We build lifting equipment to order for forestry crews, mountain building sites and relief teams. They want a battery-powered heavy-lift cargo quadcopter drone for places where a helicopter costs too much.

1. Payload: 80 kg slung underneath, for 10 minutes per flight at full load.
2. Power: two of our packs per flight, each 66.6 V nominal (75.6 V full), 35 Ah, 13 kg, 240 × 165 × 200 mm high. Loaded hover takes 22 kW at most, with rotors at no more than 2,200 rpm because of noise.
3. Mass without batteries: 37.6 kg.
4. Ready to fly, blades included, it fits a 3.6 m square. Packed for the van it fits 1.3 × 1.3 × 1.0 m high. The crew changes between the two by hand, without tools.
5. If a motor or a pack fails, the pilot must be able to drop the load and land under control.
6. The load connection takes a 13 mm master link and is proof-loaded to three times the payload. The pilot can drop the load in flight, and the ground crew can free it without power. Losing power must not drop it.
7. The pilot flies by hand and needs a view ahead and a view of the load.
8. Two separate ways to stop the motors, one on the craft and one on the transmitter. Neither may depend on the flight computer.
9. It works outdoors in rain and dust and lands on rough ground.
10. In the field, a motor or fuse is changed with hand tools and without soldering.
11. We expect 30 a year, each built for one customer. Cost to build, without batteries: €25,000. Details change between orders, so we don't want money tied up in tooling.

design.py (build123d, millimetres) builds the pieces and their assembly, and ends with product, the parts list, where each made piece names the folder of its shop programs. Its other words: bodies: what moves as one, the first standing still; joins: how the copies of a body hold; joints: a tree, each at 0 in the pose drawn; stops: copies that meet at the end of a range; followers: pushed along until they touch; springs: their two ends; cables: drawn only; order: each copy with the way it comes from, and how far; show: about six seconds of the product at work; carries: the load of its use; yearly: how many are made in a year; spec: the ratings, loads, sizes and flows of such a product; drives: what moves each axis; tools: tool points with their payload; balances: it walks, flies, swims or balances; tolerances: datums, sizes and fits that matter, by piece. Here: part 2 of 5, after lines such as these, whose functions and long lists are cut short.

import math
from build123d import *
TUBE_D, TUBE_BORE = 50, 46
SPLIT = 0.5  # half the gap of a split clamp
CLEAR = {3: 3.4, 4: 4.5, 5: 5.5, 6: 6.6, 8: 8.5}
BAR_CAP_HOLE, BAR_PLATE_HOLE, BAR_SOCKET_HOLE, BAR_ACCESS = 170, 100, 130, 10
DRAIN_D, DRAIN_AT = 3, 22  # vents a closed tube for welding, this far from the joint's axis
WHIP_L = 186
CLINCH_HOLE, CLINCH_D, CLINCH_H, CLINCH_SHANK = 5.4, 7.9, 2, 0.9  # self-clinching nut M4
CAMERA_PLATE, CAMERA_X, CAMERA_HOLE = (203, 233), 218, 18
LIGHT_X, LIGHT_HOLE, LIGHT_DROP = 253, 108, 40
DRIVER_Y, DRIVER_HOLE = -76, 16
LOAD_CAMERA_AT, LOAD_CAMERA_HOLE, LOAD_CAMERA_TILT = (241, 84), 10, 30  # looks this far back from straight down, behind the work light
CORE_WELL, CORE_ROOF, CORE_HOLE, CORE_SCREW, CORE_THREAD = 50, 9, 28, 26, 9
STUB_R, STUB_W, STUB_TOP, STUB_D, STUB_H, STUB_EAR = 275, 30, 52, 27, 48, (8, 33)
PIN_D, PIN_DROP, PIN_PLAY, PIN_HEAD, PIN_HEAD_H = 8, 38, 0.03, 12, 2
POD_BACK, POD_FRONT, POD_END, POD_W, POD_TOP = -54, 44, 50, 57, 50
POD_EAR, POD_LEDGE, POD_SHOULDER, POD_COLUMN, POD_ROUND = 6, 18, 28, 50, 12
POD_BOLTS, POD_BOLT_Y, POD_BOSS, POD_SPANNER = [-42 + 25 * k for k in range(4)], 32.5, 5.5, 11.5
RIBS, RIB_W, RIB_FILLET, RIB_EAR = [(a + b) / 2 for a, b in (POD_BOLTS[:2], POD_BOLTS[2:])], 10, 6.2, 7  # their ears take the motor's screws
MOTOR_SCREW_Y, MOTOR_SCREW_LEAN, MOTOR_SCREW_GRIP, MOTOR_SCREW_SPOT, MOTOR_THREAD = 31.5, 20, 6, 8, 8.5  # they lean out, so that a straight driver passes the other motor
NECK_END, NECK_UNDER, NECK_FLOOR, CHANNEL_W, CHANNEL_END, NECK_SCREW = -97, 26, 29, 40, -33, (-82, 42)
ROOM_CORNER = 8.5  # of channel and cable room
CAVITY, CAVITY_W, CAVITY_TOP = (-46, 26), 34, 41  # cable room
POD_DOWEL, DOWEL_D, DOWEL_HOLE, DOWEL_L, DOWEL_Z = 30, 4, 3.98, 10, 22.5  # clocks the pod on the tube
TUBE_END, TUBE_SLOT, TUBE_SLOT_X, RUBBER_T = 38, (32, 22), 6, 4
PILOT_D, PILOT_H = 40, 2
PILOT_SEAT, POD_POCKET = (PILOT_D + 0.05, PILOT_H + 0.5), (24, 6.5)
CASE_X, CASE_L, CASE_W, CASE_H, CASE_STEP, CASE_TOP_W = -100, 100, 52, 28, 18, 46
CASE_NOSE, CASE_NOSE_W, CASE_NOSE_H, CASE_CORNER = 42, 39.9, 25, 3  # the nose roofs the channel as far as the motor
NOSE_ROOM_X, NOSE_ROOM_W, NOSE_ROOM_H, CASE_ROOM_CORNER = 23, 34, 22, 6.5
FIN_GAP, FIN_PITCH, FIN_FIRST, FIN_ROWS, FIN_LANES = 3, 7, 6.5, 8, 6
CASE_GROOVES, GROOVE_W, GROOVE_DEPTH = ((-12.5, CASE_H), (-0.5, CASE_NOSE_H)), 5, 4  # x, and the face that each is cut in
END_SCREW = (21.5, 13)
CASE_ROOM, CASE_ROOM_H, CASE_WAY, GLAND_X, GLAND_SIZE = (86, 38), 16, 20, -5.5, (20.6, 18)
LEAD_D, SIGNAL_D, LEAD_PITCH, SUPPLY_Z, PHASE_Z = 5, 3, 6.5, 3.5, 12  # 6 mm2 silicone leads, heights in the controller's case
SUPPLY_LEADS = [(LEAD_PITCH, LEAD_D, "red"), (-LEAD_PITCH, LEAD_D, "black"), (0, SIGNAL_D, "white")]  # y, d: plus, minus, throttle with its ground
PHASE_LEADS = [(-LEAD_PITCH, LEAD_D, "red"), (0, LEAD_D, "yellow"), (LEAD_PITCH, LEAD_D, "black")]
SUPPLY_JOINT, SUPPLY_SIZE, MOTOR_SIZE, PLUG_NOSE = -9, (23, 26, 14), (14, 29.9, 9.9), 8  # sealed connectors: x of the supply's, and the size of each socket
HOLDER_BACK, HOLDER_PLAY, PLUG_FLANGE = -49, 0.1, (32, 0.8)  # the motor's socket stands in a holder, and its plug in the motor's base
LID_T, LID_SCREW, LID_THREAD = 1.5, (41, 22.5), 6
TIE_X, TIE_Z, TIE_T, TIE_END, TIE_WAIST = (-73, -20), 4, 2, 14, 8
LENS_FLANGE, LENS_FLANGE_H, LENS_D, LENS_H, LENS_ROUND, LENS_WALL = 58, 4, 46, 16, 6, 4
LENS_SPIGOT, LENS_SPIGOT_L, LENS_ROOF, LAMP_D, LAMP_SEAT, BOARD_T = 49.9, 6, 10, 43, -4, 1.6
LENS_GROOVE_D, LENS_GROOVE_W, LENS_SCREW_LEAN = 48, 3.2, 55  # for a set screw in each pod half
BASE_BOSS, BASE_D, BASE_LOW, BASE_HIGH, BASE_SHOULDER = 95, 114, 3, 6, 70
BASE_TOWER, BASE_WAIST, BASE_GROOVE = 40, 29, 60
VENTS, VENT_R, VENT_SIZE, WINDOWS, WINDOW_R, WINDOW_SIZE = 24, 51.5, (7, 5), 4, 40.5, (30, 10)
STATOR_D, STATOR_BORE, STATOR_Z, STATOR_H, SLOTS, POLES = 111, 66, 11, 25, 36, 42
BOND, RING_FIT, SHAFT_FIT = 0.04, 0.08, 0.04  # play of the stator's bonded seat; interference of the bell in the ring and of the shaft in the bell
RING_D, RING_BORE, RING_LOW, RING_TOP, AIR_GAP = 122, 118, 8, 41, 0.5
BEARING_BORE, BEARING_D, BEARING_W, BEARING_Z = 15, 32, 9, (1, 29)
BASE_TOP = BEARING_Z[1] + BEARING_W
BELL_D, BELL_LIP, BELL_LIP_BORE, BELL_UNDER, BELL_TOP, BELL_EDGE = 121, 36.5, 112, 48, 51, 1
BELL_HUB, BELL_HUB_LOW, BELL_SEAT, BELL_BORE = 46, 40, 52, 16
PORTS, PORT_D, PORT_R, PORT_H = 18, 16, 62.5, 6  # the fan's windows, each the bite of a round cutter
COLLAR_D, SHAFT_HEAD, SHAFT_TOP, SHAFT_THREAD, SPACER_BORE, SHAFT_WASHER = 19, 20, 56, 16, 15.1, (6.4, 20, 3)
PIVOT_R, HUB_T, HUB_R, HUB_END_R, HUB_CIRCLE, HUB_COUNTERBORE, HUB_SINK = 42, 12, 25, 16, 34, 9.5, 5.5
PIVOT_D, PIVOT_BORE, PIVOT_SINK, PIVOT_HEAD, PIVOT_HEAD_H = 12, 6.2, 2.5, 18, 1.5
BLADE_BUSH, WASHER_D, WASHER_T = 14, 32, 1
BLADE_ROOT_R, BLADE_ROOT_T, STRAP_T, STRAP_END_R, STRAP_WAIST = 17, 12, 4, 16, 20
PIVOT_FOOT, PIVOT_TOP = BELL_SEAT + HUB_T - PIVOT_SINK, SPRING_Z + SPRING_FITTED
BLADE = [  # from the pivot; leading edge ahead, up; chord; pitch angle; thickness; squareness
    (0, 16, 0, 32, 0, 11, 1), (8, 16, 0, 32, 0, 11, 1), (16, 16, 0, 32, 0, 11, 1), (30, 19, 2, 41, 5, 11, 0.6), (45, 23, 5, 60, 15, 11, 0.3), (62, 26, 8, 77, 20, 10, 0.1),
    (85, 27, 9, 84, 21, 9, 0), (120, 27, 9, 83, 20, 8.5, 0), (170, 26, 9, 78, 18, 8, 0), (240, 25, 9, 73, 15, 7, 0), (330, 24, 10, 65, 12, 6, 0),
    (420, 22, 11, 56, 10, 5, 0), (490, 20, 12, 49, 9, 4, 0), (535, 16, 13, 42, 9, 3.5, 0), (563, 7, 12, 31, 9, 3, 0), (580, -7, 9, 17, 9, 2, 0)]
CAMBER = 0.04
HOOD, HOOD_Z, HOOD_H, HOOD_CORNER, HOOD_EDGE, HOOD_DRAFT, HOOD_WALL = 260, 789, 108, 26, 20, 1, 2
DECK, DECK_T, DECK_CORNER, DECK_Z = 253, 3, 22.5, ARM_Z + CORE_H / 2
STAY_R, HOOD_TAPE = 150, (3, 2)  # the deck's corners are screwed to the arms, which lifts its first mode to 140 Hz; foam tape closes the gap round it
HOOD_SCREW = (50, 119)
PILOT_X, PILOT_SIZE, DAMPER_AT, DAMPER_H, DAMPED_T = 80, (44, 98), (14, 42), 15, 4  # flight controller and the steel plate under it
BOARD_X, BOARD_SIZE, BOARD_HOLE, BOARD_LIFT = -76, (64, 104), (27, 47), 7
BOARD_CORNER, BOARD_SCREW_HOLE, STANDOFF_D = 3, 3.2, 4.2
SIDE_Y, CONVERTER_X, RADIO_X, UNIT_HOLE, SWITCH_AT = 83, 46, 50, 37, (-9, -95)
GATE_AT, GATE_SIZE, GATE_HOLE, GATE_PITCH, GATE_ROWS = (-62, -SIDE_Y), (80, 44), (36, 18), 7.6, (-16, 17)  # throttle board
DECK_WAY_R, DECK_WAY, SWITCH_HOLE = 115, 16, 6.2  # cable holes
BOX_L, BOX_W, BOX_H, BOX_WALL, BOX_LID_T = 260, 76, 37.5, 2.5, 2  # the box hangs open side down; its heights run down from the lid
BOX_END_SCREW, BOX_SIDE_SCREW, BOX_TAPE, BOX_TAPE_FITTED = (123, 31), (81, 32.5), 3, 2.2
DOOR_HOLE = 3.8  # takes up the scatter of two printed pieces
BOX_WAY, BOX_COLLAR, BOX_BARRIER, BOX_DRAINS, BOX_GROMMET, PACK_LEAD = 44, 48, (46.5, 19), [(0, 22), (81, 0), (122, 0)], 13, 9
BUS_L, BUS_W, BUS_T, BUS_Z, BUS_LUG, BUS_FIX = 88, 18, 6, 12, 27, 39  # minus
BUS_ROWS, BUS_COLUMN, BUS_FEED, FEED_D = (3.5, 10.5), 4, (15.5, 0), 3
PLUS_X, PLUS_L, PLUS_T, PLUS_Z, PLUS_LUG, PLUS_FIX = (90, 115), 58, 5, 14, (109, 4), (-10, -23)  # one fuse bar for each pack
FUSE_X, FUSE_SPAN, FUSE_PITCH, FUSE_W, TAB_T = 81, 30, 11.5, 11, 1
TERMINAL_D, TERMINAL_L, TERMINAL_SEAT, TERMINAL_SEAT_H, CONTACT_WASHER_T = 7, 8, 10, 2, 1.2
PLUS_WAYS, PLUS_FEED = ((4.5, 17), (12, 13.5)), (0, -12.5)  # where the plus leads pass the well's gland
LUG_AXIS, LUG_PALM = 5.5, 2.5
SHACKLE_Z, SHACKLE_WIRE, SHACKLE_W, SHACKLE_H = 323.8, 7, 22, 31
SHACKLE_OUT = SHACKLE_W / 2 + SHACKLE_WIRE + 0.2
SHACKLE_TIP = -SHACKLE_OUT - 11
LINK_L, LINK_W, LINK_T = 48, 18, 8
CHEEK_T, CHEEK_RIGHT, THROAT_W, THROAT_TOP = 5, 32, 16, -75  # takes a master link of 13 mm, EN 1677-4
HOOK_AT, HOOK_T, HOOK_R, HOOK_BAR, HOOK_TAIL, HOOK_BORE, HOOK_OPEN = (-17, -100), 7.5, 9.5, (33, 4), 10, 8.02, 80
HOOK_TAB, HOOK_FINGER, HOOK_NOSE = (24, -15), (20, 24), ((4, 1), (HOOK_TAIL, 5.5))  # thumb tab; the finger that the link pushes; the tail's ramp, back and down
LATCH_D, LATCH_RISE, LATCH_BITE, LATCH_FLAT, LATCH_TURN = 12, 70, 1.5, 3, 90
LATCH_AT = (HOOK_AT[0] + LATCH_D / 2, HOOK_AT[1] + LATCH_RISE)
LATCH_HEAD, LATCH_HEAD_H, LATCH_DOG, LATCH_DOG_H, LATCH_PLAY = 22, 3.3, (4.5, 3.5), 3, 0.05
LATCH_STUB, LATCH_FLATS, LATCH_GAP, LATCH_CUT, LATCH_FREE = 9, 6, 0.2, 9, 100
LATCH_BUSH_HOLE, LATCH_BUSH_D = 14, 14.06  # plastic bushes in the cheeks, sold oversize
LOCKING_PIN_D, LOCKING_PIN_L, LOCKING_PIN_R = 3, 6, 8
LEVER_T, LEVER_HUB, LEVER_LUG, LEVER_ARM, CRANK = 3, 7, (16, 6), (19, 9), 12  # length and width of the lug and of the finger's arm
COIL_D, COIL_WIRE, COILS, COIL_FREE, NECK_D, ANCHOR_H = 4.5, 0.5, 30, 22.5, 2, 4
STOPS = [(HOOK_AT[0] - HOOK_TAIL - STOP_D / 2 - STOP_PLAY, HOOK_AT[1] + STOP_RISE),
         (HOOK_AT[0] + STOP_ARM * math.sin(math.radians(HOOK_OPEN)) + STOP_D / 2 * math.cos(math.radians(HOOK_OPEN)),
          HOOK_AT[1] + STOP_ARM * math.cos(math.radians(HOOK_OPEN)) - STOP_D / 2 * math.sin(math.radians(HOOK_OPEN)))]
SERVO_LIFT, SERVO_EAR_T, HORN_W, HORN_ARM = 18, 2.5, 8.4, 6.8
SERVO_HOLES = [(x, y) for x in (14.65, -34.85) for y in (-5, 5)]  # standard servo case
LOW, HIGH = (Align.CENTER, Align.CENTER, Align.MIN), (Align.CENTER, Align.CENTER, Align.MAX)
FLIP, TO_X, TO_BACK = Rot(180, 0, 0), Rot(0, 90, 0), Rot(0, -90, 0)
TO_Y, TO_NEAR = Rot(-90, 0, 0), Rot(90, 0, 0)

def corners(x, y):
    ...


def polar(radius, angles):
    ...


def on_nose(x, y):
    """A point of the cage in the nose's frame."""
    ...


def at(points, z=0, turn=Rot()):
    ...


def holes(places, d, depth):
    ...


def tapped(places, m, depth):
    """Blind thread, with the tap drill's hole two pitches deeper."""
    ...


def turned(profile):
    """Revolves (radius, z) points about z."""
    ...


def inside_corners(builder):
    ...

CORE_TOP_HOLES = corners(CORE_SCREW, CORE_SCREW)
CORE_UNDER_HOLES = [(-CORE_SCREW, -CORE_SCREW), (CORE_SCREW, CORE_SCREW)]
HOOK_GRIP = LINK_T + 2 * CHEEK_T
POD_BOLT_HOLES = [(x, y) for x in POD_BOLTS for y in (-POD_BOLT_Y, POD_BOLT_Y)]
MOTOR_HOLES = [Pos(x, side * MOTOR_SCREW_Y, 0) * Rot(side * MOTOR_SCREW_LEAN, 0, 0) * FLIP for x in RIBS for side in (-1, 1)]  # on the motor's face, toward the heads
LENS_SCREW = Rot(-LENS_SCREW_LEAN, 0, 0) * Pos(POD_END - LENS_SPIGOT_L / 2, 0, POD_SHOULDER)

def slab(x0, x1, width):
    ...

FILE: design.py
def make_pod_half():
    with BuildPart() as pod:
        with BuildSketch(Plane.XY.offset(SPLIT)) as flange:
            add(slab(POD_BACK, POD_FRONT, POD_W))
            with Locations(*[(x, 0) for x in POD_BOLTS]):
                SlotCenterToCenter(2 * POD_BOLT_Y, 2 * POD_BOSS, rotation=90)
            fillet(inside_corners(flange), 3.5)
        extrude(amount=POD_EAR - SPLIT)
        for top, width in ((POD_LEDGE, POD_W), (POD_SHOULDER, POD_COLUMN)):
            with BuildSketch(Plane.XY.offset(SPLIT)):
                add(slab(POD_BACK, POD_FRONT, width))
            extrude(amount=top - SPLIT)
        with BuildSketch(Plane.XY.offset(POD_LEDGE)) as column:
            add(slab(NECK_END, POD_FRONT, POD_COLUMN))
            fillet(column.vertices().group_by(Axis.X)[-1], POD_ROUND)
            with Locations(*[(x, 0) for x in RIBS]):
                SlotCenterToCenter(2 * POD_BOLT_Y, RIB_W, rotation=90)
            fillet(inside_corners(column), RIB_FILLET)
        extrude(amount=POD_TOP - POD_LEDGE)
        with BuildSketch(Plane.XY.offset(POD_LEDGE)):  # under the ears
            add(slab(POD_BACK, POD_FRONT, 2 * POD_W))
            add(slab(POD_BACK, POD_FRONT, POD_W), mode=Mode.SUBTRACT)
        extrude(amount=POD_TOP - RIB_EAR - POD_LEDGE, mode=Mode.SUBTRACT)
        with BuildSketch():  # under the neck
            add(slab(NECK_END, POD_BACK, POD_COLUMN))
        extrude(amount=NECK_UNDER, mode=Mode.SUBTRACT)
        with BuildSketch(Plane.YZ.offset(POD_FRONT)):  # collar behind the lens
            Circle(POD_SHOULDER)
            split(bisect_by=Plane.XZ.offset(-SPLIT), keep=Keep.BOTTOM)
        extrude(amount=POD_END - POD_FRONT)
        with Locations(TO_X):
            Cylinder(TUBE_D / 2, -2 * NECK_END, mode=Mode.SUBTRACT)
        with BuildSketch() as cavity:
            add(slab(*CAVITY, CAVITY_W))
            fillet(cavity.vertices(), ROOM_CORNER)
        extrude(amount=CAVITY_TOP, mode=Mode.SUBTRACT)
        with BuildSketch(Plane.XY.offset(NECK_FLOOR)) as channel:
            add(slab(NECK_END - 1, CHANNEL_END, CHANNEL_W))
            fillet(channel.vertices().group_by(Axis.X)[-1], ROOM_CORNER)
        extrude(amount=POD_TOP, mode=Mode.SUBTRACT)
        holes(at([(0, 0)], POD_TOP), *PILOT_SEAT)
        holes(at([(0, 0)], POD_TOP), *POD_POCKET)
        seats = [Pos(0, 0, POD_TOP) * hole * Pos(0, 0, MOTOR_SCREW_GRIP) for hole in MOTOR_HOLES]
        holes(seats, CLEAR[4], 2 * MOTOR_SCREW_GRIP)
        holes([seat * FLIP for seat in seats], MOTOR_SCREW_SPOT, RIB_EAR)
        holes(at(POD_BOLT_HOLES, POD_LEDGE), POD_SPANNER, POD_LEDGE - POD_EAR)  # room for a socket on the nuts
        holes(at(POD_BOLT_HOLES, POD_EAR), CLEAR[4], POD_EAR)
        holes([Pos(NECK_SCREW[0], POD_COLUMN / 2, NECK_SCREW[1]) * TO_Y], CLEAR[4], POD_COLUMN)
        holes(at([(POD_DOWEL, 0)], DOWEL_Z + DOWEL_L + 1), DOWEL_HOLE, DOWEL_L + 1)
        holes([LENS_SCREW], 3, POD_SHOULDER - LENS_GROOVE_D / 2)
    return pod.part


def make_socket_holder():
    """Bedded in sealant, it dams the channel against rain and stands the motor's socket under the motor."""
    with BuildPart() as holder:
        with BuildSketch(Plane.XY.offset(NECK_FLOOR)) as plan:
            add(slab(HOLDER_BACK, CHANNEL_END - HOLDER_PLAY, CHANNEL_W - 2 * HOLDER_PLAY))
            fillet(plan.vertices().group_by(Axis.X)[-1], ROOM_CORNER - HOLDER_PLAY)
        extrude(amount=POD_TOP - NECK_FLOOR - 2 * HOLDER_PLAY)
        with BuildSketch(Plane.XY.offset(POD_TOP)):
            with Locations((-WINDOW_R, 0)):
                SlotOverall(*(size + 2 * HOLDER_PLAY for size in MOTOR_SIZE[1:]), rotation=90)
            add(slab(HOLDER_BACK, -WINDOW_R, CASE_WAY))
        extrude(amount=-MOTOR_SIZE[0], mode=Mode.SUBTRACT)
        for y, d, _ in SUPPLY_LEADS:
            holes([Pos(CHANNEL_END, y, NECK_FLOOR + SUPPLY_Z) * TO_X], d + 2 * HOLDER_PLAY, CHANNEL_END - HOLDER_BACK)
    return holder.part


LID_HOLES = [(x - CASE_L / 2, y) for x, y in corners(*LID_SCREW)]
TIE_HOLES = [Pos(x, y * CASE_W / 2, TIE_Z) * Rot(-90 * y, 0, 0) for x in TIE_X for y in (-1, 1)]
NOSE_HOLES = [Pos(NECK_SCREW[0] - CASE_X, y * CASE_NOSE_W / 2, NECK_SCREW[1] - NECK_FLOOR) * Rot(-90 * y, 0, 0) for y in (-1, 1)]
END_HOLES = [Pos(-CASE_L, side * END_SCREW[0], END_SCREW[1]) * TO_BACK for side in (-1, 1)]
FIN_CUTS = [FIN_FIRST - CASE_L + k * FIN_PITCH for k in range(FIN_ROWS)]
FIN_LANE_Y = [(k - (FIN_LANES - 1) / 2) * (FIN_PITCH - 0.5) for k in range(FIN_LANES)]


def make_controller_case():
    with BuildPart() as case:
        with BuildSketch() as plan:
            add(slab(-CASE_L, 0, CASE_W))
            fillet(plan.vertices(), CASE_CORNER)
            add(slab(-10, CASE_NOSE, CASE_NOSE_W))
            fillet(inside_corners(plan), CASE_CORNER - 0.2)
        extrude(amount=CASE_STEP)
        with BuildSketch(Plane.XY.offset(CASE_STEP)) as top:
            add(slab(-CASE_L, -CASE_CORNER, CASE_TOP_W))
            add(slab(-10, CASE_NOSE, CASE_NOSE_W))
            fillet(inside_corners(top), CASE_CORNER - 0.2)
        extrude(amount=CASE_H - CASE_STEP)
        with BuildSketch(Plane.XY.offset(CASE_NOSE_H)):
            add(slab(-CASE_CORNER, CASE_NOSE, CASE_W))
        extrude(amount=CASE_H, mode=Mode.SUBTRACT)
        for x, top in CASE_GROOVES:
            with Locations((x, 0, top)):
                Box(GROOVE_W, CASE_W, GROOVE_DEPTH, align=HIGH, mode=Mode.SUBTRACT)
        with BuildSketch(Plane.XY.offset(CASE_STEP)):  # pin fins
            with Locations(*[(x, 0) for x in FIN_CUTS]):
                Rectangle(FIN_GAP, CASE_W)
            with Locations(*[((FIN_CUTS[-1] - CASE_L - 1) / 2, y) for y in FIN_LANE_Y]):
                Rectangle(FIN_CUTS[-1] + CASE_L + 1, FIN_GAP)
        extrude(amount=CASE_H, mode=Mode.SUBTRACT)
        with BuildSketch():
            with Locations((-CASE_L / 2, 0)):
                RectangleRounded(*CASE_ROOM, CASE_ROOM_CORNER)
            add(slab(-CASE_L / 2, CASE_NOSE, CASE_WAY))
        extrude(amount=CASE_ROOM_H, mode=Mode.SUBTRACT)
        with BuildSketch() as hollow:
            add(slab(NOSE_ROOM_X, CASE_NOSE + 1, NOSE_ROOM_W))
            fillet(hollow.vertices().group_by(Axis.X)[0], CASE_ROOM_CORNER)
        extrude(amount=NOSE_ROOM_H, mode=Mode.SUBTRACT)
        tapped(at(LID_HOLES, 0, FLIP), 3, LID_THREAD)
        tapped(END_HOLES, 3, LID_THREAD)
        holes(TIE_HOLES, 3, CASE_W / 2)
        holes(NOSE_HOLES, 4, CASE_NOSE_W / 2)
    return case.part


def make_lead_gland():
    """The lid squeezes it by a ninth onto the six leads."""
    with BuildPart() as gland:
        with BuildSketch():
            with Locations((0, CASE_ROOM_H / 2)):
                Rectangle(*GLAND_SIZE)
        extrude(amount=RUBBER_T)
        for z, leads in ((SUPPLY_Z, SUPPLY_LEADS), (PHASE_Z, PHASE_LEADS)):
            for y, d, _ in leads:
                holes(at([(y, z)], RUBBER_T), d, RUBBER_T)
    return gland.part


def make_controller_end_plate():
    with BuildPart() as plate:
        with BuildSketch():
            with Locations((0, CASE_STEP / 2)):
                RectangleRounded(CASE_W - 1, CASE_STEP, 2)
        extrude(amount=LID_T)
        holes(at([(side * END_SCREW[0], END_SCREW[1]) for side in (-1, 1)], LID_T), CLEAR[3], LID_T)
    return plate.part


def make_controller_lid():
    """It is laid on a film of sealant."""
    with BuildPart() as lid:
        with BuildSketch():
            with Locations((-CASE_L / 2, 0)):
                RectangleRounded(CASE_L, CASE_W, CASE_CORNER)
        extrude(amount=LID_T)
        holes(at(LID_HOLES, LID_T), CLEAR[3], LID_T)
    return lid.part


def make_controller_board():
    """Bought inverter: six banks of transistors on the case's roof, capacitors and the leads' screw terminals below."""
    with BuildPart() as board:
        with BuildSketch(Plane.XY.offset(CASE_ROOM_H - 2)):
            with Locations((-CASE_L / 2, 0)):
                RectangleRounded(CASE_ROOM[0] - 2, CASE_ROOM[1] - 2, 6)
        extrude(amount=-BOARD_T)
        with Locations((-CASE_L / 2 - 4, 0, CASE_ROOM_H - 2)):
            with GridLocations(11.5, 16, 6, 2):
                Box(10, 12, 2, align=LOW)
        with Locations(*at([(x, y) for x in (-76, -48) for y in (-11, 0, 11)], CASE_ROOM_H - 8.4, TO_X)):
            Cylinder(5, 24)
        with Locations((-14, 0, 2)):
            Box(8, 22, 11, align=LOW)
    return board.part


def make_controller_tie():
    half = NECK_FLOOR + TIE_Z
    with BuildPart() as tie:
        with BuildSketch() as plan:
            Rectangle(TIE_WAIST, 2 * half)
            with Locations((0, -half), (0, half)):
                Circle(TIE_END / 2)
            fillet(inside_corners(plan), 12)
        extrude(amount=TIE_T)
        holes(at([(0, -half), (0, half)], TIE_T), CLEAR[3], TIE_T)
    return tie.part


LENS_BACK = [(LENS_SPIGOT / 2 - 0.5, -LENS_SPIGOT_L), (LENS_SPIGOT / 2, 0.5 - LENS_SPIGOT_L), (LENS_SPIGOT / 2, 0), (LENS_FLANGE / 2, 0)]
LENS_RIM = [(LENS_D / 2, LENS_FLANGE_H), (LENS_FLANGE / 2 - 1, LENS_FLANGE_H), (LENS_FLANGE / 2, LENS_FLANGE_H - 1)]
LENS_ROOM = [(LAMP_D / 2 + 0.1, -LENS_SPIGOT_L), (LAMP_D / 2 + 0.1, LAMP_SEAT), (LENS_D / 2 - LENS_WALL, LAMP_SEAT), (LENS_D / 2 - LENS_WALL, LENS_ROOF)]


def make_lamp_lens():
    with BuildPart() as lens:
        turned([*LENS_BACK, *LENS_RIM[::-1], (LENS_D / 2, LENS_H), (0, LENS_H), (0, LENS_ROOF), *LENS_ROOM[::-1]])
        with BuildSketch(Plane.XY.offset(-LENS_SPIGOT_L / 2)):
            Circle(LENS_FLANGE / 2)
            Circle(LENS_GROOVE_D / 2, mode=Mode.SUBTRACT)
        extrude(amount=LENS_GROOVE_W / 2, both=True, mode=Mode.SUBTRACT)
        fillet(lens.edges().group_by(Axis.Z)[-1], LENS_ROUND)
    return lens.part


def make_lamp_board():
    with BuildPart() as board:
        Cylinder(LAMP_D / 2, BOARD_T, align=LOW)
    return board.part


# ======== Motor: outrunner, direct drive

STATOR_SEAT, STATOR_TOP, BEARING_SEAT = STATOR_BORE - BOND, STATOR_Z + STATOR_H, BEARING_D - 0.012  # JS7 on this size is the bearing's M7
BASE_UNDER = [(PILOT_D / 2 - 0.5, -PILOT_H), (PILOT_D / 2, 0.5 - PILOT_H), (PILOT_D / 2, 0), (BASE_BOSS / 2, 0), (BASE_BOSS / 2, BASE_LOW), (BASE_D / 2, BASE_LOW)]
BASE_OVER = [(BASE_TOWER / 2, BASE_TOP), (BASE_TOWER / 2, STATOR_TOP), (STATOR_SEAT / 2 - 1, STATOR_TOP), (STATOR_SEAT / 2, STATOR_TOP - 1), (STATOR_SEAT / 2, STATOR_Z),
             (BASE_SHOULDER / 2, STATOR_Z), (BASE_SHOULDER / 2, BASE_HIGH), (BASE_D / 2, BASE_HIGH)]
LOW_SEAT, HIGH_SEAT = ([(BEARING_SEAT / 2 + 0.5, mouth), (BEARING_SEAT / 2, mouth + math.copysign(0.5, floor - mouth)), (BEARING_SEAT / 2, floor), (BASE_WAIST / 2, floor)]
                       for mouth, floor in ((-PILOT_H, BEARING_Z[0] + BEARING_W), (BASE_TOP, BEARING_Z[1])))


def make_motor_base():
    with BuildPart() as base:
        turned([*BASE_UNDER, *BASE_OVER[::-1], *HIGH_SEAT, *LOW_SEAT[::-1]])
        with BuildSketch():
            with PolarLocations(VENT_R, VENTS):
                SlotOverall(*VENT_SIZE)
            with PolarLocations(WINDOW_R, WINDOWS):  # the inboard one takes the stator's plug
                SlotOverall(*WINDOW_SIZE, rotation=90)
        extrude(amount=BASE_HIGH, mode=Mode.SUBTRACT)
        with BuildSketch(Plane.XY.offset(BASE_HIGH)):
            Circle(BASE_GROOVE / 2)
            Circle(BASE_TOWER / 2, mode=Mode.SUBTRACT)
        extrude(amount=STATOR_TOP - BASE_HIGH, mode=Mode.SUBTRACT)
        tapped([hole * Pos(0, 0, 1) for hole in MOTOR_HOLES], 4, MOTOR_THREAD + 1)
    return base.part


def make_stator_stack():
    with BuildPart() as stack:
        with BuildSketch(Plane.XY.offset(STATOR_Z)):
            Circle(38)
            with PolarLocations(45.5, SLOTS):
                Rectangle(17, 3.6)
            with PolarLocations(STATOR_D / 2 - 1.1, SLOTS):
                Rectangle(2, 7)
            Circle(STATOR_BORE / 2, mode=Mode.SUBTRACT)
        extrude(amount=STATOR_H)
    return stack.part


def make_stator_windings():
    with BuildPart() as windings:
        with Locations((0, 0, STATOR_Z + STATOR_H / 2)):
            with PolarLocations(46, SLOTS):
                Box(13.5, 6.6, STATOR_H + 8)
                Box(13.5, 3.7, STATOR_H + 0.1, mode=Mode.SUBTRACT)
        with BuildSketch(Plane.XY.offset(STATOR_Z - 3.5)):  # the ring of links between the coils
            Circle(42)
            Circle(38, mode=Mode.SUBTRACT)
        extrude(amount=2.5)
    return windings.part


def make_magnet_ring():
    inner = STATOR_D / 2 + AIR_GAP
    with BuildPart() as ring:
        turned([(RING_BORE / 2, RING_LOW), (RING_D / 2 - 0.5, RING_LOW), (RING_D / 2, RING_LOW + 0.5), (RING_D / 2, RING_TOP), (RING_BORE / 2, RING_TOP)])
        with BuildSketch(Plane.XY.offset(STATOR_Z)):
            with PolarLocations(inner + 2, POLES):
                Rectangle(4, 7)
        extrude(amount=STATOR_H)
    return ring.part


HUB_HOLES = polar(HUB_CIRCLE / 2, range(45, 360, 90))
LIP_D = RING_BORE + RING_FIT
BELL_OVER = [(BELL_HUB / 2, BELL_SEAT), (BELL_HUB / 2, BELL_TOP), (BELL_D / 2 - BELL_EDGE, BELL_TOP), (BELL_D / 2, BELL_TOP - BELL_EDGE)]
BELL_RIM = [(LIP_D / 2 - 0.5, BELL_LIP), (LIP_D / 2, BELL_LIP + 0.5), (LIP_D / 2, RING_TOP), (BELL_D / 2, RING_TOP)]
BELL_INSIDE = [(BELL_BORE / 2 + 0.5, BELL_SEAT), (BELL_BORE / 2, BELL_SEAT - 0.5), (BELL_BORE / 2, BASE_TOP)]


def make_motor_bell():
    """Its unbroken lip is pressed into the magnet ring with retaining compound, and grows tighter as it warms."""
    with BuildPart() as bell:
        turned([*BELL_INSIDE, (COLLAR_D / 2, BASE_TOP), (COLLAR_D / 2, BELL_HUB_LOW), (BELL_HUB / 2, BELL_HUB_LOW), (BELL_HUB / 2, BELL_UNDER),
                (BELL_LIP_BORE / 2, BELL_UNDER), (BELL_LIP_BORE / 2, BELL_LIP), *BELL_RIM, *BELL_OVER[::-1]])
        with BuildSketch(Plane.XY.offset(BELL_UNDER)):
            with PolarLocations(PORT_R, PORTS):
                Circle(PORT_D / 2)
        extrude(amount=-PORT_H, mode=Mode.SUBTRACT)
        holes(at(HUB_HOLES, BELL_SEAT), 5, BELL_SEAT - BELL_HUB_LOW)
    return bell.part


SHAFT_D, SHAFT_SEAT, SHAFT_SPIGOT = BEARING_BORE - 0.01, BELL_BORE + SHAFT_FIT, SHAFT_HEAD - 0.03  # js5 on the journal is the bearing's g5
SHAFT_END, SHAFT_STEP = BEARING_Z[0] + 0.5, BASE_TOP + 0.5
SHAFT_OUTSIDE = [(SHAFT_D / 2 - 0.8, SHAFT_END), (SHAFT_D / 2, SHAFT_END + 0.8), (SHAFT_D / 2, SHAFT_STEP), (SHAFT_SEAT / 2, SHAFT_STEP + 1), (SHAFT_SEAT / 2, BELL_SEAT),
                 (SHAFT_SPIGOT / 2, BELL_SEAT)]


def make_motor_shaft():
    """Pressed into the bell, under a head that centres the propeller; it is 11 mm into the bearing before the magnets reach the stator."""
    with BuildPart() as shaft:
        turned([(0, SHAFT_END), *SHAFT_OUTSIDE, (SHAFT_SPIGOT / 2, SHAFT_TOP - 0.5), (SHAFT_SPIGOT / 2 - 0.5, SHAFT_TOP), (0, SHAFT_TOP)])
        tapped([Pos(0, 0, SHAFT_END) * FLIP], 6, SHAFT_THREAD)
    return shaft.part


SPACER_L = BEARING_Z[1] - BEARING_Z[0] - BEARING_W


def sleeve(bore, outside, length):
    with BuildPart() as tube:
        Cylinder(outside / 2, length, align=LOW)
        Hole(bore / 2)
    return tube.part


def make_bearing_spacer():
    return sleeve(SPACER_BORE, COLLAR_D, SPACER_L)


# ======== Propeller

PIVOTS = [(PIVOT_R, 0), (-PIVOT_R, 0)]


def make_propeller_hub():
    lean = math.asin((HUB_R - HUB_END_R) / PIVOT_R)
    big, small = [(x + r * math.sin(lean), r * math.cos(lean)) for x, r in ((0, HUB_R), (PIVOT_R, HUB_END_R))]
    with BuildPart() as hub:
        with BuildSketch():
            Circle(HUB_R)
            with Locations(*PIVOTS):
                Circle(HUB_END_R)
            for turn in (0, 180):
                Polygon((big[0], -big[1]), (small[0], -small[1]), small, big, align=None, rotation=turn)
        extrude(amount=HUB_T)
        holes(at([(0, 0)], HUB_T), SHAFT_HEAD, HUB_T)
        holes(at(HUB_HOLES, HUB_T), CLEAR[5], HUB_T)
        holes(at(HUB_HOLES, HUB_T), HUB_COUNTERBORE, HUB_SINK)
        holes(at(PIVOTS, HUB_T), 6, HUB_T)
        holes(at(PIVOTS, HUB_T), PIVOT_D, PIVOT_SINK)
    return hub.part


def make_propeller_strap():
    with BuildPart() as strap:
        with BuildSketch() as plan:
            Rectangle(2 * PIVOT_R, STRAP_WAIST)
            with Locations(*PIVOTS):
                Circle(STRAP_END_R)
            fillet(inside_corners(plan), 30)
        extrude(amount=STRAP_T)
        holes(at(PIVOTS, STRAP_T), PIVOT_D, STRAP_T)
    return strap.part


PIVOT_SHANK, PIVOT_L = PIVOT_D - PIN_PLAY, PIVOT_TOP - PIVOT_FOOT
PIVOT_OUTSIDE = [(PIVOT_SHANK / 2 - 0.3, 0), (PIVOT_SHANK / 2, 0.3), (PIVOT_SHANK / 2, PIVOT_L), (PIVOT_HEAD / 2, PIVOT_L)]


def make_pivot_sleeve():
    """The screw clamps it into the hub; its length sets the spring, and hub and strap take the blade's pull from it."""
    with BuildPart() as pivot:
        turned([(PIVOT_BORE / 2, 0), *PIVOT_OUTSIDE, (PIVOT_HEAD / 2, PIVOT_L + PIVOT_HEAD_H), (PIVOT_BORE / 2, PIVOT_L + PIVOT_HEAD_H)])
    return pivot.part


def blade_section(x, ahead, up, chord, pitch, thick, square):
    """A cambered aerofoil that fills out to a rounded bar at the root."""
    cos, sin = math.cos(math.radians(pitch)), math.sin(math.radians(pitch))
    arch, edges = 4 / 3 * CAMBER * (1 - square) * chord, []
    for t in (thick, -thick):
        poles = [(0, 0), (0, t * (0.42 + 0.1 * square)), (0.3, arch + t * (0.72 - 0.18 * square)), (0.7, arch + t * (0.3 + 0.24 * square)),
                 (0.9 + 0.1 * square, 0.4 * arch + t * (0.12 + 0.4 * square)), (1, 0)]
        edges.append(Edge.make_bezier(*[Vector(x, ahead - s * chord * cos - h * sin, up - s * chord * sin + h * cos) for s, h in poles]))
    return Face(Wire(edges))


def make_blade_ccw():
    with BuildPart() as blade:
        loft([blade_section(*row) for row in BLADE])
        Cylinder(BLADE_ROOT_R, BLADE_ROOT_T)
        Hole((BLADE_BUSH + BOND) / 2)
    return blade.part


def make_blade_cw():
    with BuildPart() as blade:
        add(mirror(make_blade_ccw(), Plane.XZ, mode=Mode.PRIVATE))
    return blade.part


# ======== Hood, deck, power box

DAMPERS = [(PILOT_X + x, y) for x, y in corners(*DAMPER_AT)]
BOARD_POSTS = [(BOARD_X + x, y) for x, y in corners(*BOARD_HOLE)] + [(GATE_AT[0] + x, GATE_AT[1] + y) for x, y in corners(*GATE_HOLE)]
DECK_UNITS = [(-CONVERTER_X, SIDE_Y), (CONVERTER_X, SIDE_Y), (RADIO_X, -SIDE_Y)]
UNIT_HOLES = [(x + side * UNIT_HOLE, y) for x, y in DECK_UNITS for side in (-1, 1)]
DECK_WAYS = polar(DECK_WAY_R, range(0, 360, 90))
DECK_HOLES = [on_nose(x, y) for x, y in CORE_TOP_HOLES]
DECK_STAYS = polar(STAY_R, range(45, 360, 90))
BOX_LID_HOLES = [on_nose(x, y) for x, y in CORE_UNDER_HOLES]


def hood_body(inset):
    with BuildPart() as body:
        Box(HOOD - 2 * inset, HOOD - 2 * inset, HOOD_H - inset, align=LOW)
        draft(body.faces().filter_by(lambda f: abs(f.normal_at().Z) < 0.1), Plane.XY, HOOD_DRAFT)
        fillet(body.edges().filter_by(lambda e: abs(e.tangent_at(0).Z) > 0.9), HOOD_CORNER - inset)
        fillet(body.faces().sort_by(Axis.Z)[-1].edges(), HOOD_EDGE - inset)
    return body.part


def make_hood():
    seat = DECK_Z + DECK_T - HOOD_Z
    with BuildPart() as hood:
        add(hood_body(0))
        add(hood_body(HOOD_WALL), mode=Mode.SUBTRACT)
        with Locations(*[(x, y + math.copysign(2, y), seat) for x, y in corners(*HOOD_SCREW)]):  # bosses
            Box(12, 16, 12, align=LOW)
        holes(at(corners(*HOOD_SCREW), seat, FLIP), 5, 9)
    return hood.part


def foam_tape(length, width, corner, wide, high):
    with BuildPart() as tape:
        with BuildSketch():
            RectangleRounded(length, width, corner)
            RectangleRounded(length - 2 * wide, width - 2 * wide, corner - wide, mode=Mode.SUBTRACT)
        extrude(amount=high)
    return tape.part


def make_hood_seal():
    inside = HOOD - 2 * HOOD_WALL
    return foam_tape(inside, inside, HOOD_CORNER - HOOD_WALL, *HOOD_TAPE[::-1])


def make_deck():
    with BuildPart() as deck:
        with BuildSketch():
            RectangleRounded(DECK, DECK, DECK_CORNER)
        extrude(amount=DECK_T)
        holes(at([(0, 0)], DECK_T), CORE_HOLE + 2, DECK_T)
        holes(at(DECK_WAYS, DECK_T), DECK_WAY, DECK_T)
        holes(at([SWITCH_AT], DECK_T), SWITCH_HOLE, DECK_T)
        holes(at(DECK_HOLES + DECK_STAYS + corners(*HOOD_SCREW), DECK_T), CLEAR[4], DECK_T)
        holes(at(DAMPERS + UNIT_HOLES, DECK_T), CLINCH_HOLE, DECK_T)
        holes(at(BOARD_POSTS, DECK_T), STANDOFF_D, DECK_T)
    return deck.part


def make_gyro_plate():
    """With the flight controller it puts 0.22 kg on the dampers."""
    with BuildPart() as plate:
        with BuildSketch():
            RectangleRounded(*PILOT_SIZE, 5)
        extrude(amount=DAMPED_T)
        holes(at(corners(*DAMPER_AT), DAMPED_T), CLEAR[4], DAMPED_T)
    return plate.part


def bare_board(size, hole):
    with BuildPart() as board:
        with BuildSketch():
            RectangleRounded(*size, BOARD_CORNER)
        extrude(amount=BOARD_T)
        holes(at(corners(*hole), BOARD_T), BOARD_SCREW_HOLE, BOARD_T)
    return board.part


def make_supply_board():
    return bare_board(BOARD_SIZE, BOARD_HOLE)


def make_throttle_board():
    return bare_board(GATE_SIZE, GATE_HOLE)


# The two ends of the power box are alike: each has one pack's plus bar with five fuses, and minus lies walled off between them.
# All hangs from the roof with its screws facing the door, so that a fuse or lug is changed from below and no lead moves.
BOX_SCREWS = corners(*BOX_END_SCREW) + corners(*BOX_SIDE_SCREW)
BOX_RIM, FUSE_Z = BOX_H - BOX_TAPE_FITTED, PLUS_Z + PLUS_T
FUSE_ROW = [k * FUSE_PITCH for k in range(-2, 3)]  # the middle one feeds a converter
FUSE_INS, FUSE_OUTS = ([(FUSE_X + side * FUSE_SPAN / 2, y) for y in FUSE_ROW] for side in (1, -1))
PLUS_SCREWS, BUS_SCREWS = [(PLUS_LUG[0], y) for y in PLUS_FIX], [(-BUS_FIX, 0), (BUS_FIX, 0)]
PACK_LUGS = [Pos(*PLUS_LUG, FUSE_Z), Pos(BUS_LUG, 0, BUS_Z + BUS_T)]  # plus, minus
PACK_WAYS = [Pos(lug.position.X, BOX_W / 2, lug.position.Z + LUG_AXIS) * TO_Y for lug in PACK_LUGS]


def both_ends(points):
    return [(side * x, side * y) for side in (1, -1) for x, y in points]


def make_power_box():
    """Its roof is laid on a film of sealant."""
    with BuildPart() as box:
        with BuildSketch():
            RectangleRounded(BOX_L, BOX_W, 4)
        extrude(amount=BOX_RIM)
        with BuildSketch(Plane.XY.offset(BOX_WALL)):
            RectangleRounded(BOX_L - 2 * BOX_WALL, BOX_W - 2 * BOX_WALL, 2)
            with Locations(*corners(BOX_END_SCREW[0] + 1, BOX_END_SCREW[1] + 1)):
                RectangleRounded(10, 10, 3, mode=Mode.SUBTRACT)
            with Locations(*corners(BOX_SIDE_SCREW[0], BOX_SIDE_SCREW[1] + 1)):
                RectangleRounded(9, 9, 2, mode=Mode.SUBTRACT)
        extrude(amount=BOX_H, mode=Mode.SUBTRACT)
        Cylinder(BOX_COLLAR / 2 - 0.2, BOX_LID_T, align=HIGH)  # centres the box in the lid, up against the gland
        holes(at([(0, 0)], BOX_WALL), BOX_WAY, BOX_WALL + BOX_LID_T)
        with Locations(*BOX_LID_HOLES):  # over the heads of the lid's screws
            Cylinder(6.5, 4, align=LOW)
        with Locations(*both_ends([(BOX_BARRIER[0], 0)])):
            Box(2, BOX_W - BOX_WALL, BOX_BARRIER[1], align=LOW)
        with Locations(*both_ends([FUSE_OUTS[2]])):
            Box(FUSE_W, PLUS_L, FUSE_Z - TERMINAL_SEAT_H, align=LOW)
        for points, height in ((BUS_SCREWS, BUS_Z), (both_ends([*PLUS_SCREWS, (PLUS_LUG[0], -PLUS_FIX[1])]), PLUS_Z)):
            with Locations(*points):
                Cylinder(4.5, height, align=LOW)
        holes(at(BOX_LID_HOLES, 0, FLIP), 9, 2.6)
        holes(at(BUS_SCREWS, BUS_Z), 2.4, 7.8)
        holes(at(both_ends(PLUS_SCREWS), PLUS_Z), 2.4, 10)
        holes(at(both_ends(FUSE_OUTS), FUSE_Z - TERMINAL_SEAT_H), TERMINAL_D, TERMINAL_L + 1.5)
        holes(at(BOX_SCREWS, 0, FLIP), 2.4, 12)
        holes(at(BOX_SCREWS, BOX_RIM), 4, 8)
        holes([turn * place for turn in (Rot(), Rot(0, 0, 180)) for place in PACK_WAYS], BOX_GROMMET, BOX_WALL)
    return box.part


def make_power_box_door():
    with BuildPart() as door:
        with BuildSketch():
            RectangleRounded(BOX_L, BOX_W, 4)
        extrude(amount=BOX_WALL)
        with Locations(*BOX_SCREWS):  # collars that limit the squeeze of the seal
            Cylinder(3, BOX_TAPE_FITTED, align=HIGH)
        holes(at(BOX_SCREWS, BOX_WALL), DOOR_HOLE, BOX_WALL + BOX_TAPE_FITTED)
        holes(at(both_ends(BOX_DRAINS), BOX_WALL), DRAIN_D, BOX_WALL)
    return door.part


def make_power_box_seal():
    return foam_tape(BOX_L, BOX_W, 4, BOX_WALL, BOX_TAPE)


def make_power_box_lid():
    with BuildPart() as lid:
        with BuildSketch():
            RectangleRounded(BOX_L, BOX_W, 4)
        extrude(amount=BOX_LID_T)
        holes(at([(0, 0)], BOX_LID_T), BOX_COLLAR, BOX_LID_T)
        holes(at(BOX_LID_HOLES, BOX_LID_T), CLEAR[4], BOX_LID_T)
        holes(at(BOX_SCREWS, BOX_LID_T), CLEAR[3], BOX_LID_T)
    return lid.part


BUS_LEADS, BUS_FEEDS = [point for x in BUS_ROWS for point in corners(x, BUS_COLUMN)], both_ends([BUS_FEED])
BUS_HOLES = [(BUS_LEADS, LEAD_D + 0.2), (BUS_FEEDS, FEED_D + 0.2), (BUS_SCREWS, CLEAR[3])]  # the leads are soldered in
BUS_LUGS = both_ends([(BUS_LUG, 0)])


def make_busbar():
    with BuildPart() as bar:
        Box(BUS_L, BUS_W, BUS_T, align=LOW)
        for points, d in BUS_HOLES:
            holes(at(points, BUS_T), d, BUS_T)
        holes(at(BUS_LUGS, BUS_T), 6, BUS_T)
    return bar.part


def make_fuse_bar():
    with BuildPart() as bar:
        with BuildSketch():
            add(slab(*PLUS_X, PLUS_L))
        extrude(amount=PLUS_T)
        for points, d in ((FUSE_INS, 5), ([PLUS_LUG], 6), (PLUS_SCREWS, CLEAR[3])):
            holes(at(points, PLUS_T), d, PLUS_T)
    return bar.part

def make_well_gland():
    """Shuts the hub's well above the power box, and holds each lead clear of the lid's edge."""
    with BuildPart() as gland:
        Cylinder(CORE_WELL / 2 + 0.5, RUBBER_T, align=LOW)
        holes(at(BUS_LEADS + [point for way in PLUS_WAYS for point in corners(*way)], RUBBER_T), LEAD_D, RUBBER_T)
        holes(at(BUS_FEEDS + both_ends([PLUS_FEED]), RUBBER_T), FEED_D, RUBBER_T)
    return gland.part


# ======== Release: a servo or a hand turns a cut-away shaft, which frees the hook's tail; a link pushed up the throat shuts the hook, and the shaft springs back behind it.
# The servo has three positions. Ready, as drawn: the shaft is free to run ahead of the horn. Open: the horn pushes the dog.
# Locked, in flight: it drives the shaft home by the locking pin, against the 0.34 N m of friction under load, and bars the lever; it reports that position only when the latch is shut.

CHEEK_SERVO_HOLES = [(LATCH_AT[0] + y, LATCH_AT[1] + x) for x, y in SERVO_HOLES]


def make_sling_link():
    with BuildPart() as link:
        with BuildSketch():
            with Locations((0, LINK_L / 2)):
                SlotCenterToCenter(LINK_L, LINK_W, rotation=90)
        extrude(amount=LINK_T / 2, both=True)
        holes(at([(0, 0), (0, LINK_L)], LINK_T / 2), CLEAR[8], LINK_T)
    return link.part


def make_release_cheek():
    bottom, left, right = HOOK_AT[1] - HOOK_R - 1, STOPS[0][0] - 7, CHEEK_RIGHT
    with BuildPart() as cheek:
        with BuildSketch() as plan:
            Polygon((11, 11), (-14, 11), (left, -40), (left, -60), (HOOK_AT[0] - 12, bottom), (right, bottom), (right, -70), align=None)
            fillet(plan.vertices(), 6)
            with Locations((0, THROAT_TOP - 30)):
                SlotOverall(60, THROAT_W, rotation=90, mode=Mode.SUBTRACT)
            fillet(plan.vertices().filter_by(lambda v: abs(v.X) < THROAT_W / 2 + 1 and v.Y < bottom + 1), 3)
        extrude(amount=CHEEK_T)
        for points, d in (([(0, 0)], CLEAR[8]), ([HOOK_AT], PIN_D), ([LATCH_AT], LATCH_BUSH_HOLE), (STOPS, CLEAR[4]), (CHEEK_SERVO_HOLES, 4)):
            holes(at(points, CHEEK_T), d, CHEEK_T)
    return cheek.part


def make_hook():
    (reach, top), (finger, slot) = HOOK_BAR, HOOK_FINGER
    tip = LATCH_RISE + LATCH_BITE
    with BuildPart() as hook:
        with BuildSketch() as plan:
            Circle(HOOK_R)
            Polygon((0, -HOOK_R), HOOK_TAB, (reach, HOOK_TAB[1]), (reach, top), (0, top), align=None)
            Polygon((0, 0), (0, tip), *[(-back, tip - down) for back, down in HOOK_NOSE], (-HOOK_TAIL, 0), align=None)
            Polygon((0, slot), (finger, slot), (finger, slot + 3), (0, slot + 7), align=None)
            Polygon((-HOOK_TAIL, 0), (-HOOK_R, -3), (0, 0), align=None)
            fillet([v for v in inside_corners(plan) if v.Y > 0], 3.5)
        extrude(amount=HOOK_T / 2, both=True)
        Hole(HOOK_BORE / 2)
    return hook.part


LATCH_L, LATCH_SHANK = HOOK_GRIP + 2 * LATCH_GAP, LATCH_D - LATCH_PLAY
LATCH_END, LATCH_TOP, LATCH_MIDDLE = 0.2 - LATCH_L - LEVER_T, LATCH_HEAD_H + LATCH_DOG_H, -LATCH_L / 2
LATCH_OUTSIDE = [(LATCH_STUB / 2 - 0.3, LATCH_END), (LATCH_STUB / 2, LATCH_END + 0.3), (LATCH_STUB / 2, -LATCH_L), (LATCH_SHANK / 2 - 0.3, -LATCH_L),
                 (LATCH_SHANK / 2, 0.3 - LATCH_L), (LATCH_SHANK / 2, 0), (LATCH_HEAD / 2, 0)]
LEVER_STOPS, LEVER_ANCHOR = CHEEK_SERVO_HOLES[:2], CHEEK_SERVO_HOLES[3]  # the far cheek's spare threads
HORN_ROOM = (6.5, 1.5)
LOCKING_PIN_AT = polar(LOCKING_PIN_R, [LATCH_FREE + math.degrees(math.asin((HORN_W + LOCKING_PIN_D) / 2 / LOCKING_PIN_R))])


def against(stop, width, side):
    """The angle of an arm of the lever that touches the head of an M4 screw."""
    reach = Vector(stop) - Vector(LATCH_AT)
    return math.degrees(math.atan2(reach.Y, reach.X) + side * math.asin((7 + width) / 2 / reach.length))


LUG_ANGLE, ARM_ANGLE = against(LEVER_STOPS[1], LEVER_LUG[1], -1), against(LEVER_STOPS[0], LEVER_ARM[1], 1) + LATCH_FREE
CRANK_AT = polar(CRANK, [ARM_ANGLE])


def make_latch_shaft():
    with BuildPart() as latch:
        turned([(0, LATCH_END), *LATCH_OUTSIDE, (LATCH_HEAD / 2, LATCH_HEAD_H), (0, LATCH_HEAD_H)])
        with BuildSketch(Plane.XY.offset(LATCH_HEAD_H)):  # the horn's arm works between this dog and the locking pin
            with Locations((LATCH_DOG[0], -(HORN_W + LATCH_DOG[1]) / 2)):
                Rectangle(LATCH_HEAD, LATCH_DOG[1], align=(Align.MIN, Align.CENTER))
            Circle(LATCH_HEAD / 2, mode=Mode.INTERSECT)
        extrude(amount=LATCH_DOG_H)
        holes([Pos(0, 0, LATCH_HEAD_H)], *HORN_ROOM)
        holes(at(LOCKING_PIN_AT, LATCH_HEAD_H), LOCKING_PIN_D, LATCH_HEAD_H)
        with Locations((-LATCH_FLAT, 0, LATCH_MIDDLE)):
            Box(LATCH_D, LATCH_D, LATCH_CUT, align=(Align.MIN, Align.CENTER, Align.CENTER), mode=Mode.SUBTRACT)
        with Locations(*at([(0, side * LATCH_FLATS) for side in (-1, 1)], -LATCH_L)):
            Box(LATCH_D, LATCH_FLATS, LEVER_T, align=HIGH, mode=Mode.SUBTRACT)
        holes([Pos(0, 0, LATCH_END) * FLIP], 4, LATCH_MIDDLE - LATCH_END)
    return latch.part


def make_latch_lever():
    """A finger on its arm frees the load without power."""
    with BuildPart() as lever:
        with BuildSketch() as plan:
            Circle(LEVER_HUB)
            for (length, width), angle in ((LEVER_LUG, LUG_ANGLE), (LEVER_ARM, ARM_ANGLE)):
                with Locations(*polar(length / 2, [angle])):
                    SlotCenterToCenter(length, width, rotation=angle)
            fillet(inside_corners(plan), 2)
        extrude(amount=LEVER_T)
        with BuildSketch():
            Circle(LATCH_STUB / 2 + 0.1)
            Rectangle(LATCH_D, LATCH_FLATS + 0.2, mode=Mode.INTERSECT)
        extrude(amount=LEVER_T, mode=Mode.SUBTRACT)
        holes(at(CRANK_AT, LEVER_T), 4, LEVER_T)
    return lever.part


def spring_anchor(height):
    """A post with a neck for the spring's hook at that height."""
    with BuildPart() as anchor:
        turned([(0, -LEVER_T), (2, -LEVER_T), (2, height - 0.6), (NECK_D / 2, height - 0.6), (NECK_D / 2, height + 0.6), (2, height + 0.6), (2, height + 1.6), (0, height + 1.6)])
        with BuildSketch():
            RegularPolygon(3, 6, major_radius=False)
        extrude(amount=1.5)
    return anchor.part


COIL_OUT = LATCH_GAP + LEVER_T + ANCHOR_H
COIL_ENDS = [Vector(LATCH_AT) + Vector(CRANK_AT[0]), Vector(LEVER_ANCHOR)]
COIL_WAY = (COIL_ENDS[1] - COIL_ENDS[0]).normalized()
COIL_FITTED = round((COIL_ENDS[1] - COIL_ENDS[0]).length + NECK_D + COIL_WIRE, 2)


def make_latch_spring():
    eye = COIL_D - COIL_WIRE
    with BuildPart() as spring:
        with BuildSketch(Plane.XY.offset(eye)):
            Circle(COIL_D / 2)
            Circle(COIL_D / 2 - COIL_WIRE, mode=Mode.SUBTRACT)
        extrude(amount=COIL_FITTED - 2 * eye)
        with BuildSketch(Plane.XZ):
            with Locations((0, eye / 2), Pos(0, COIL_FITTED - eye / 2) * Rot(0, 0, 180)):
                Circle(COIL_D / 2)
                Rectangle(eye, COIL_D / 2, align=(Align.CENTER, Align.MIN))
                Circle(COIL_D / 2 - COIL_WIRE, mode=Mode.SUBTRACT)
        extrude(amount=COIL_WIRE / 2, both=True)
    return spring.part


# ======== Bought units

def make_servo():
    with BuildPart() as case:
        with Locations((-10.1, 0, -26.7)):
            Box(40.4, 20, 36.7, align=LOW)
        fillet(case.edges().filter_by(Axis.Z), 1)
        with BuildSketch():
            with Locations((-10.1, 0)):
                RectangleRounded(54.5, 20, 1)
        extrude(amount=SERVO_EAR_T)
        with Locations((0, 0, 10)):
            Cylinder(6.5, 1.6, align=LOW)
        holes(at([(0, 0)], 11.6), 6.1, 2)
        holes(at(SERVO_HOLES, SERVO_EAR_T), 4.4, SERVO_EAR_T)
    return case.part


def make_servo_horn():
    with BuildPart() as horn:
        turned([(0, 9.6), (2.95, 9.6), (2.95, 12.1), (4.15, 12.1), (4.15, 16.6), (2.7, 16.6), (2.7, 18.1), (0, 18.1)])
        with BuildSketch(Plane.XY.offset(14.1)):
            with Locations((0, HORN_ARM / 2)):
                SlotCenterToCenter(HORN_ARM, HORN_W, rotation=90)
        extrude(amount=2.5)
    return horn.part


def make_shackle():
    r = (SHACKLE_W + SHACKLE_WIRE) / 2
    with BuildPart() as shackle:
        with BuildLine(Plane.XZ) as bow:
            Line((-r, 5), (-r, SHACKLE_H))
            CenterArc((0, SHACKLE_H), r, 180, -180)
            Line((r, SHACKLE_H), (r, 5))
        with BuildSketch(Plane.XY.offset(5)):
            with Locations((-r, 0)):
                Circle(SHACKLE_WIRE / 2)
        sweep(path=bow.line)
        with Locations(*at([(-r, 0), (r, 0)], 0, TO_X)):
            Cylinder(8, SHACKLE_WIRE + 0.4)
        holes([Pos(2 * r, 0, 0) * TO_X], PIN_D + 0.1, 4 * r)
    return shackle.part


def make_shackle_pin():
    with BuildPart() as pin:
        with BuildSketch(Plane.XY.offset(SHACKLE_OUT)):
            RegularPolygon(6.5, 6, major_radius=False)
        extrude(amount=5.3)
        turned([(0, SHACKLE_TIP), (PIN_D / 2 - 0.8, SHACKLE_TIP), (PIN_D / 2, SHACKLE_TIP + 0.8), (PIN_D / 2, SHACKLE_OUT), (0, SHACKLE_OUT)])
    return pin.part


def make_whip_aerial():
    with BuildPart() as whip:
        turned([(0, 8), (3, 8), (3, 0), (6, 0), (6, -28), (5, -29), (6, -30), (6, -80), (3.5, 2 - WHIP_L), (2, -WHIP_L), (0, -WHIP_L)])
    return whip.part


def make_stub_aerial():
    with BuildPart() as stub:
        turned([(0, -8), (3, -8), (3, 0), (STUB_D / 2, 0), (STUB_D / 2 - 0.5, STUB_H), (0, STUB_H)])
        fillet(stub.edges().group_by(Axis.Z)[-1], 4)
    return stub.part


def make_pilot_camera():
    with BuildPart() as camera:
        with BuildSketch() as plan:
            Rectangle(56, 58)
            fillet(plan.vertices().group_by(Axis.X)[-1], 16)
        extrude(amount=26)
        fillet(camera.faces().sort_by(Axis.Z)[-1].edges(), 3)
        with BuildSketch(Plane.YZ.offset(28)):  # window
            with Locations((0, 12)):
                SlotOverall(36, 14)
        extrude(amount=-2, mode=Mode.SUBTRACT)
        with Locations(Pos(26, 0, 12) * TO_X):
            Cylinder(5.5, 3, align=LOW)
        with BuildSketch(Plane.XY.offset(26)):  # cover of its terminals
            RectangleRounded(34, 26, 6)
        extrude(amount=3)
        holes(at([(0, -CAMERA_HOLE), (0, CAMERA_HOLE)], 0, FLIP), 4, 7)
    return camera.part


def make_load_camera():
    face = Pos(25, 0, -22) * Rot(0, 180 - LOAD_CAMERA_TILT, 0)
    with BuildPart() as camera:
        with Locations((13, 0, 0)):
            Box(42, 32, 27, align=HIGH)
        fillet(camera.edges().filter_by(Axis.Z), 3)
        split(bisect_by=Plane(face), keep=Keep.BOTTOM)
        with Locations(face):
            Cylinder(6, 3, align=LOW)
        holes(at([(0, -LOAD_CAMERA_HOLE), (0, LOAD_CAMERA_HOLE)]), 4, 7)
    return camera.part


def make_work_light():
    with BuildPart() as light:
        Box(42, 270, 25, align=HIGH)
        chamfer(light.edges(), 1.5)
        holes(at([(0, y) for y in range(-105, 106, 30)], -25, FLIP), 24, 3)
        holes(at([(0, -LIGHT_HOLE), (0, LIGHT_HOLE)]), 4, 10)
    return light.part


def make_release_driver():
    with BuildPart() as driver:
        Box(34, 46, 22, align=HIGH)
        fillet(driver.edges().filter_by(Axis.Z), 2)
        holes(at([(0, -DRIVER_HOLE), (0, DRIVER_HOLE)]), 4, 7)
    return driver.part


SOCKET_HALF = (BAR_SOCKET_HOLE - BAR_PLATE_HOLE) / 2
SOCKET_HOLES = [(-SOCKET_HALF, 0), (SOCKET_HALF, 0)]


def make_battery_socket():
    with BuildPart() as socket:
        with BuildSketch(Plane.XZ.offset(-30)):
            with Locations((0, 9)):
                RectangleRounded(56, 18, 4)
        extrude(amount=36)
        with BuildSketch(Plane.XZ.offset(6)):
            with Locations((0, 10)):
                RectangleRounded(60, 20, 6)
        extrude(amount=36)
        holes([Pos(x, -42, 10) * TO_NEAR for x in (-12, 12)], 12, 22)
        holes(at(SOCKET_HOLES, 20), 9, 16)
        holes(at(SOCKET_HOLES, 4), CLEAR[4], 4)
    return socket.part


def make_cable_lug():
    with BuildPart() as lug:
        with BuildSketch():
            with Locations((0, 3)):
                SlotOverall(20, 14, rotation=90)
        extrude(amount=LUG_PALM)
        with Locations(Pos(0, 9.5, LUG_AXIS) * TO_Y):
            Cylinder(LUG_AXIS - 0.1, 12, align=LOW)
        holes([Pos(0, 21.5, LUG_AXIS) * TO_Y], PACK_LEAD + 0.1, 9)
        holes(at([(0, 0)], LUG_PALM), 6.4, LUG_PALM)
    return lug.part


RING_LUG_AXIS, RING_LUG_L = 3.2, 17


def ring_lug(lead):
    with BuildPart() as lug:
        Cylinder(5, TAB_T, align=LOW)
        with Locations((-6, 0, 0)):
            Box(4, 3, TAB_T, align=LOW)
        with Locations((-7.5, 0, 0.5)):
            Box(1, 3, RING_LUG_AXIS, align=LOW)
        with Locations(Pos(-RING_LUG_L, 0, RING_LUG_AXIS) * TO_X):
            Cylinder(lead / 2 + 0.6, 10, align=LOW)
        holes([Pos(-RING_LUG_L, 0, RING_LUG_AXIS) * TO_BACK], lead + 0.1, 8)
        holes(at([(0, 0)], TAB_T), 5.3, TAB_T)
    return lug.part
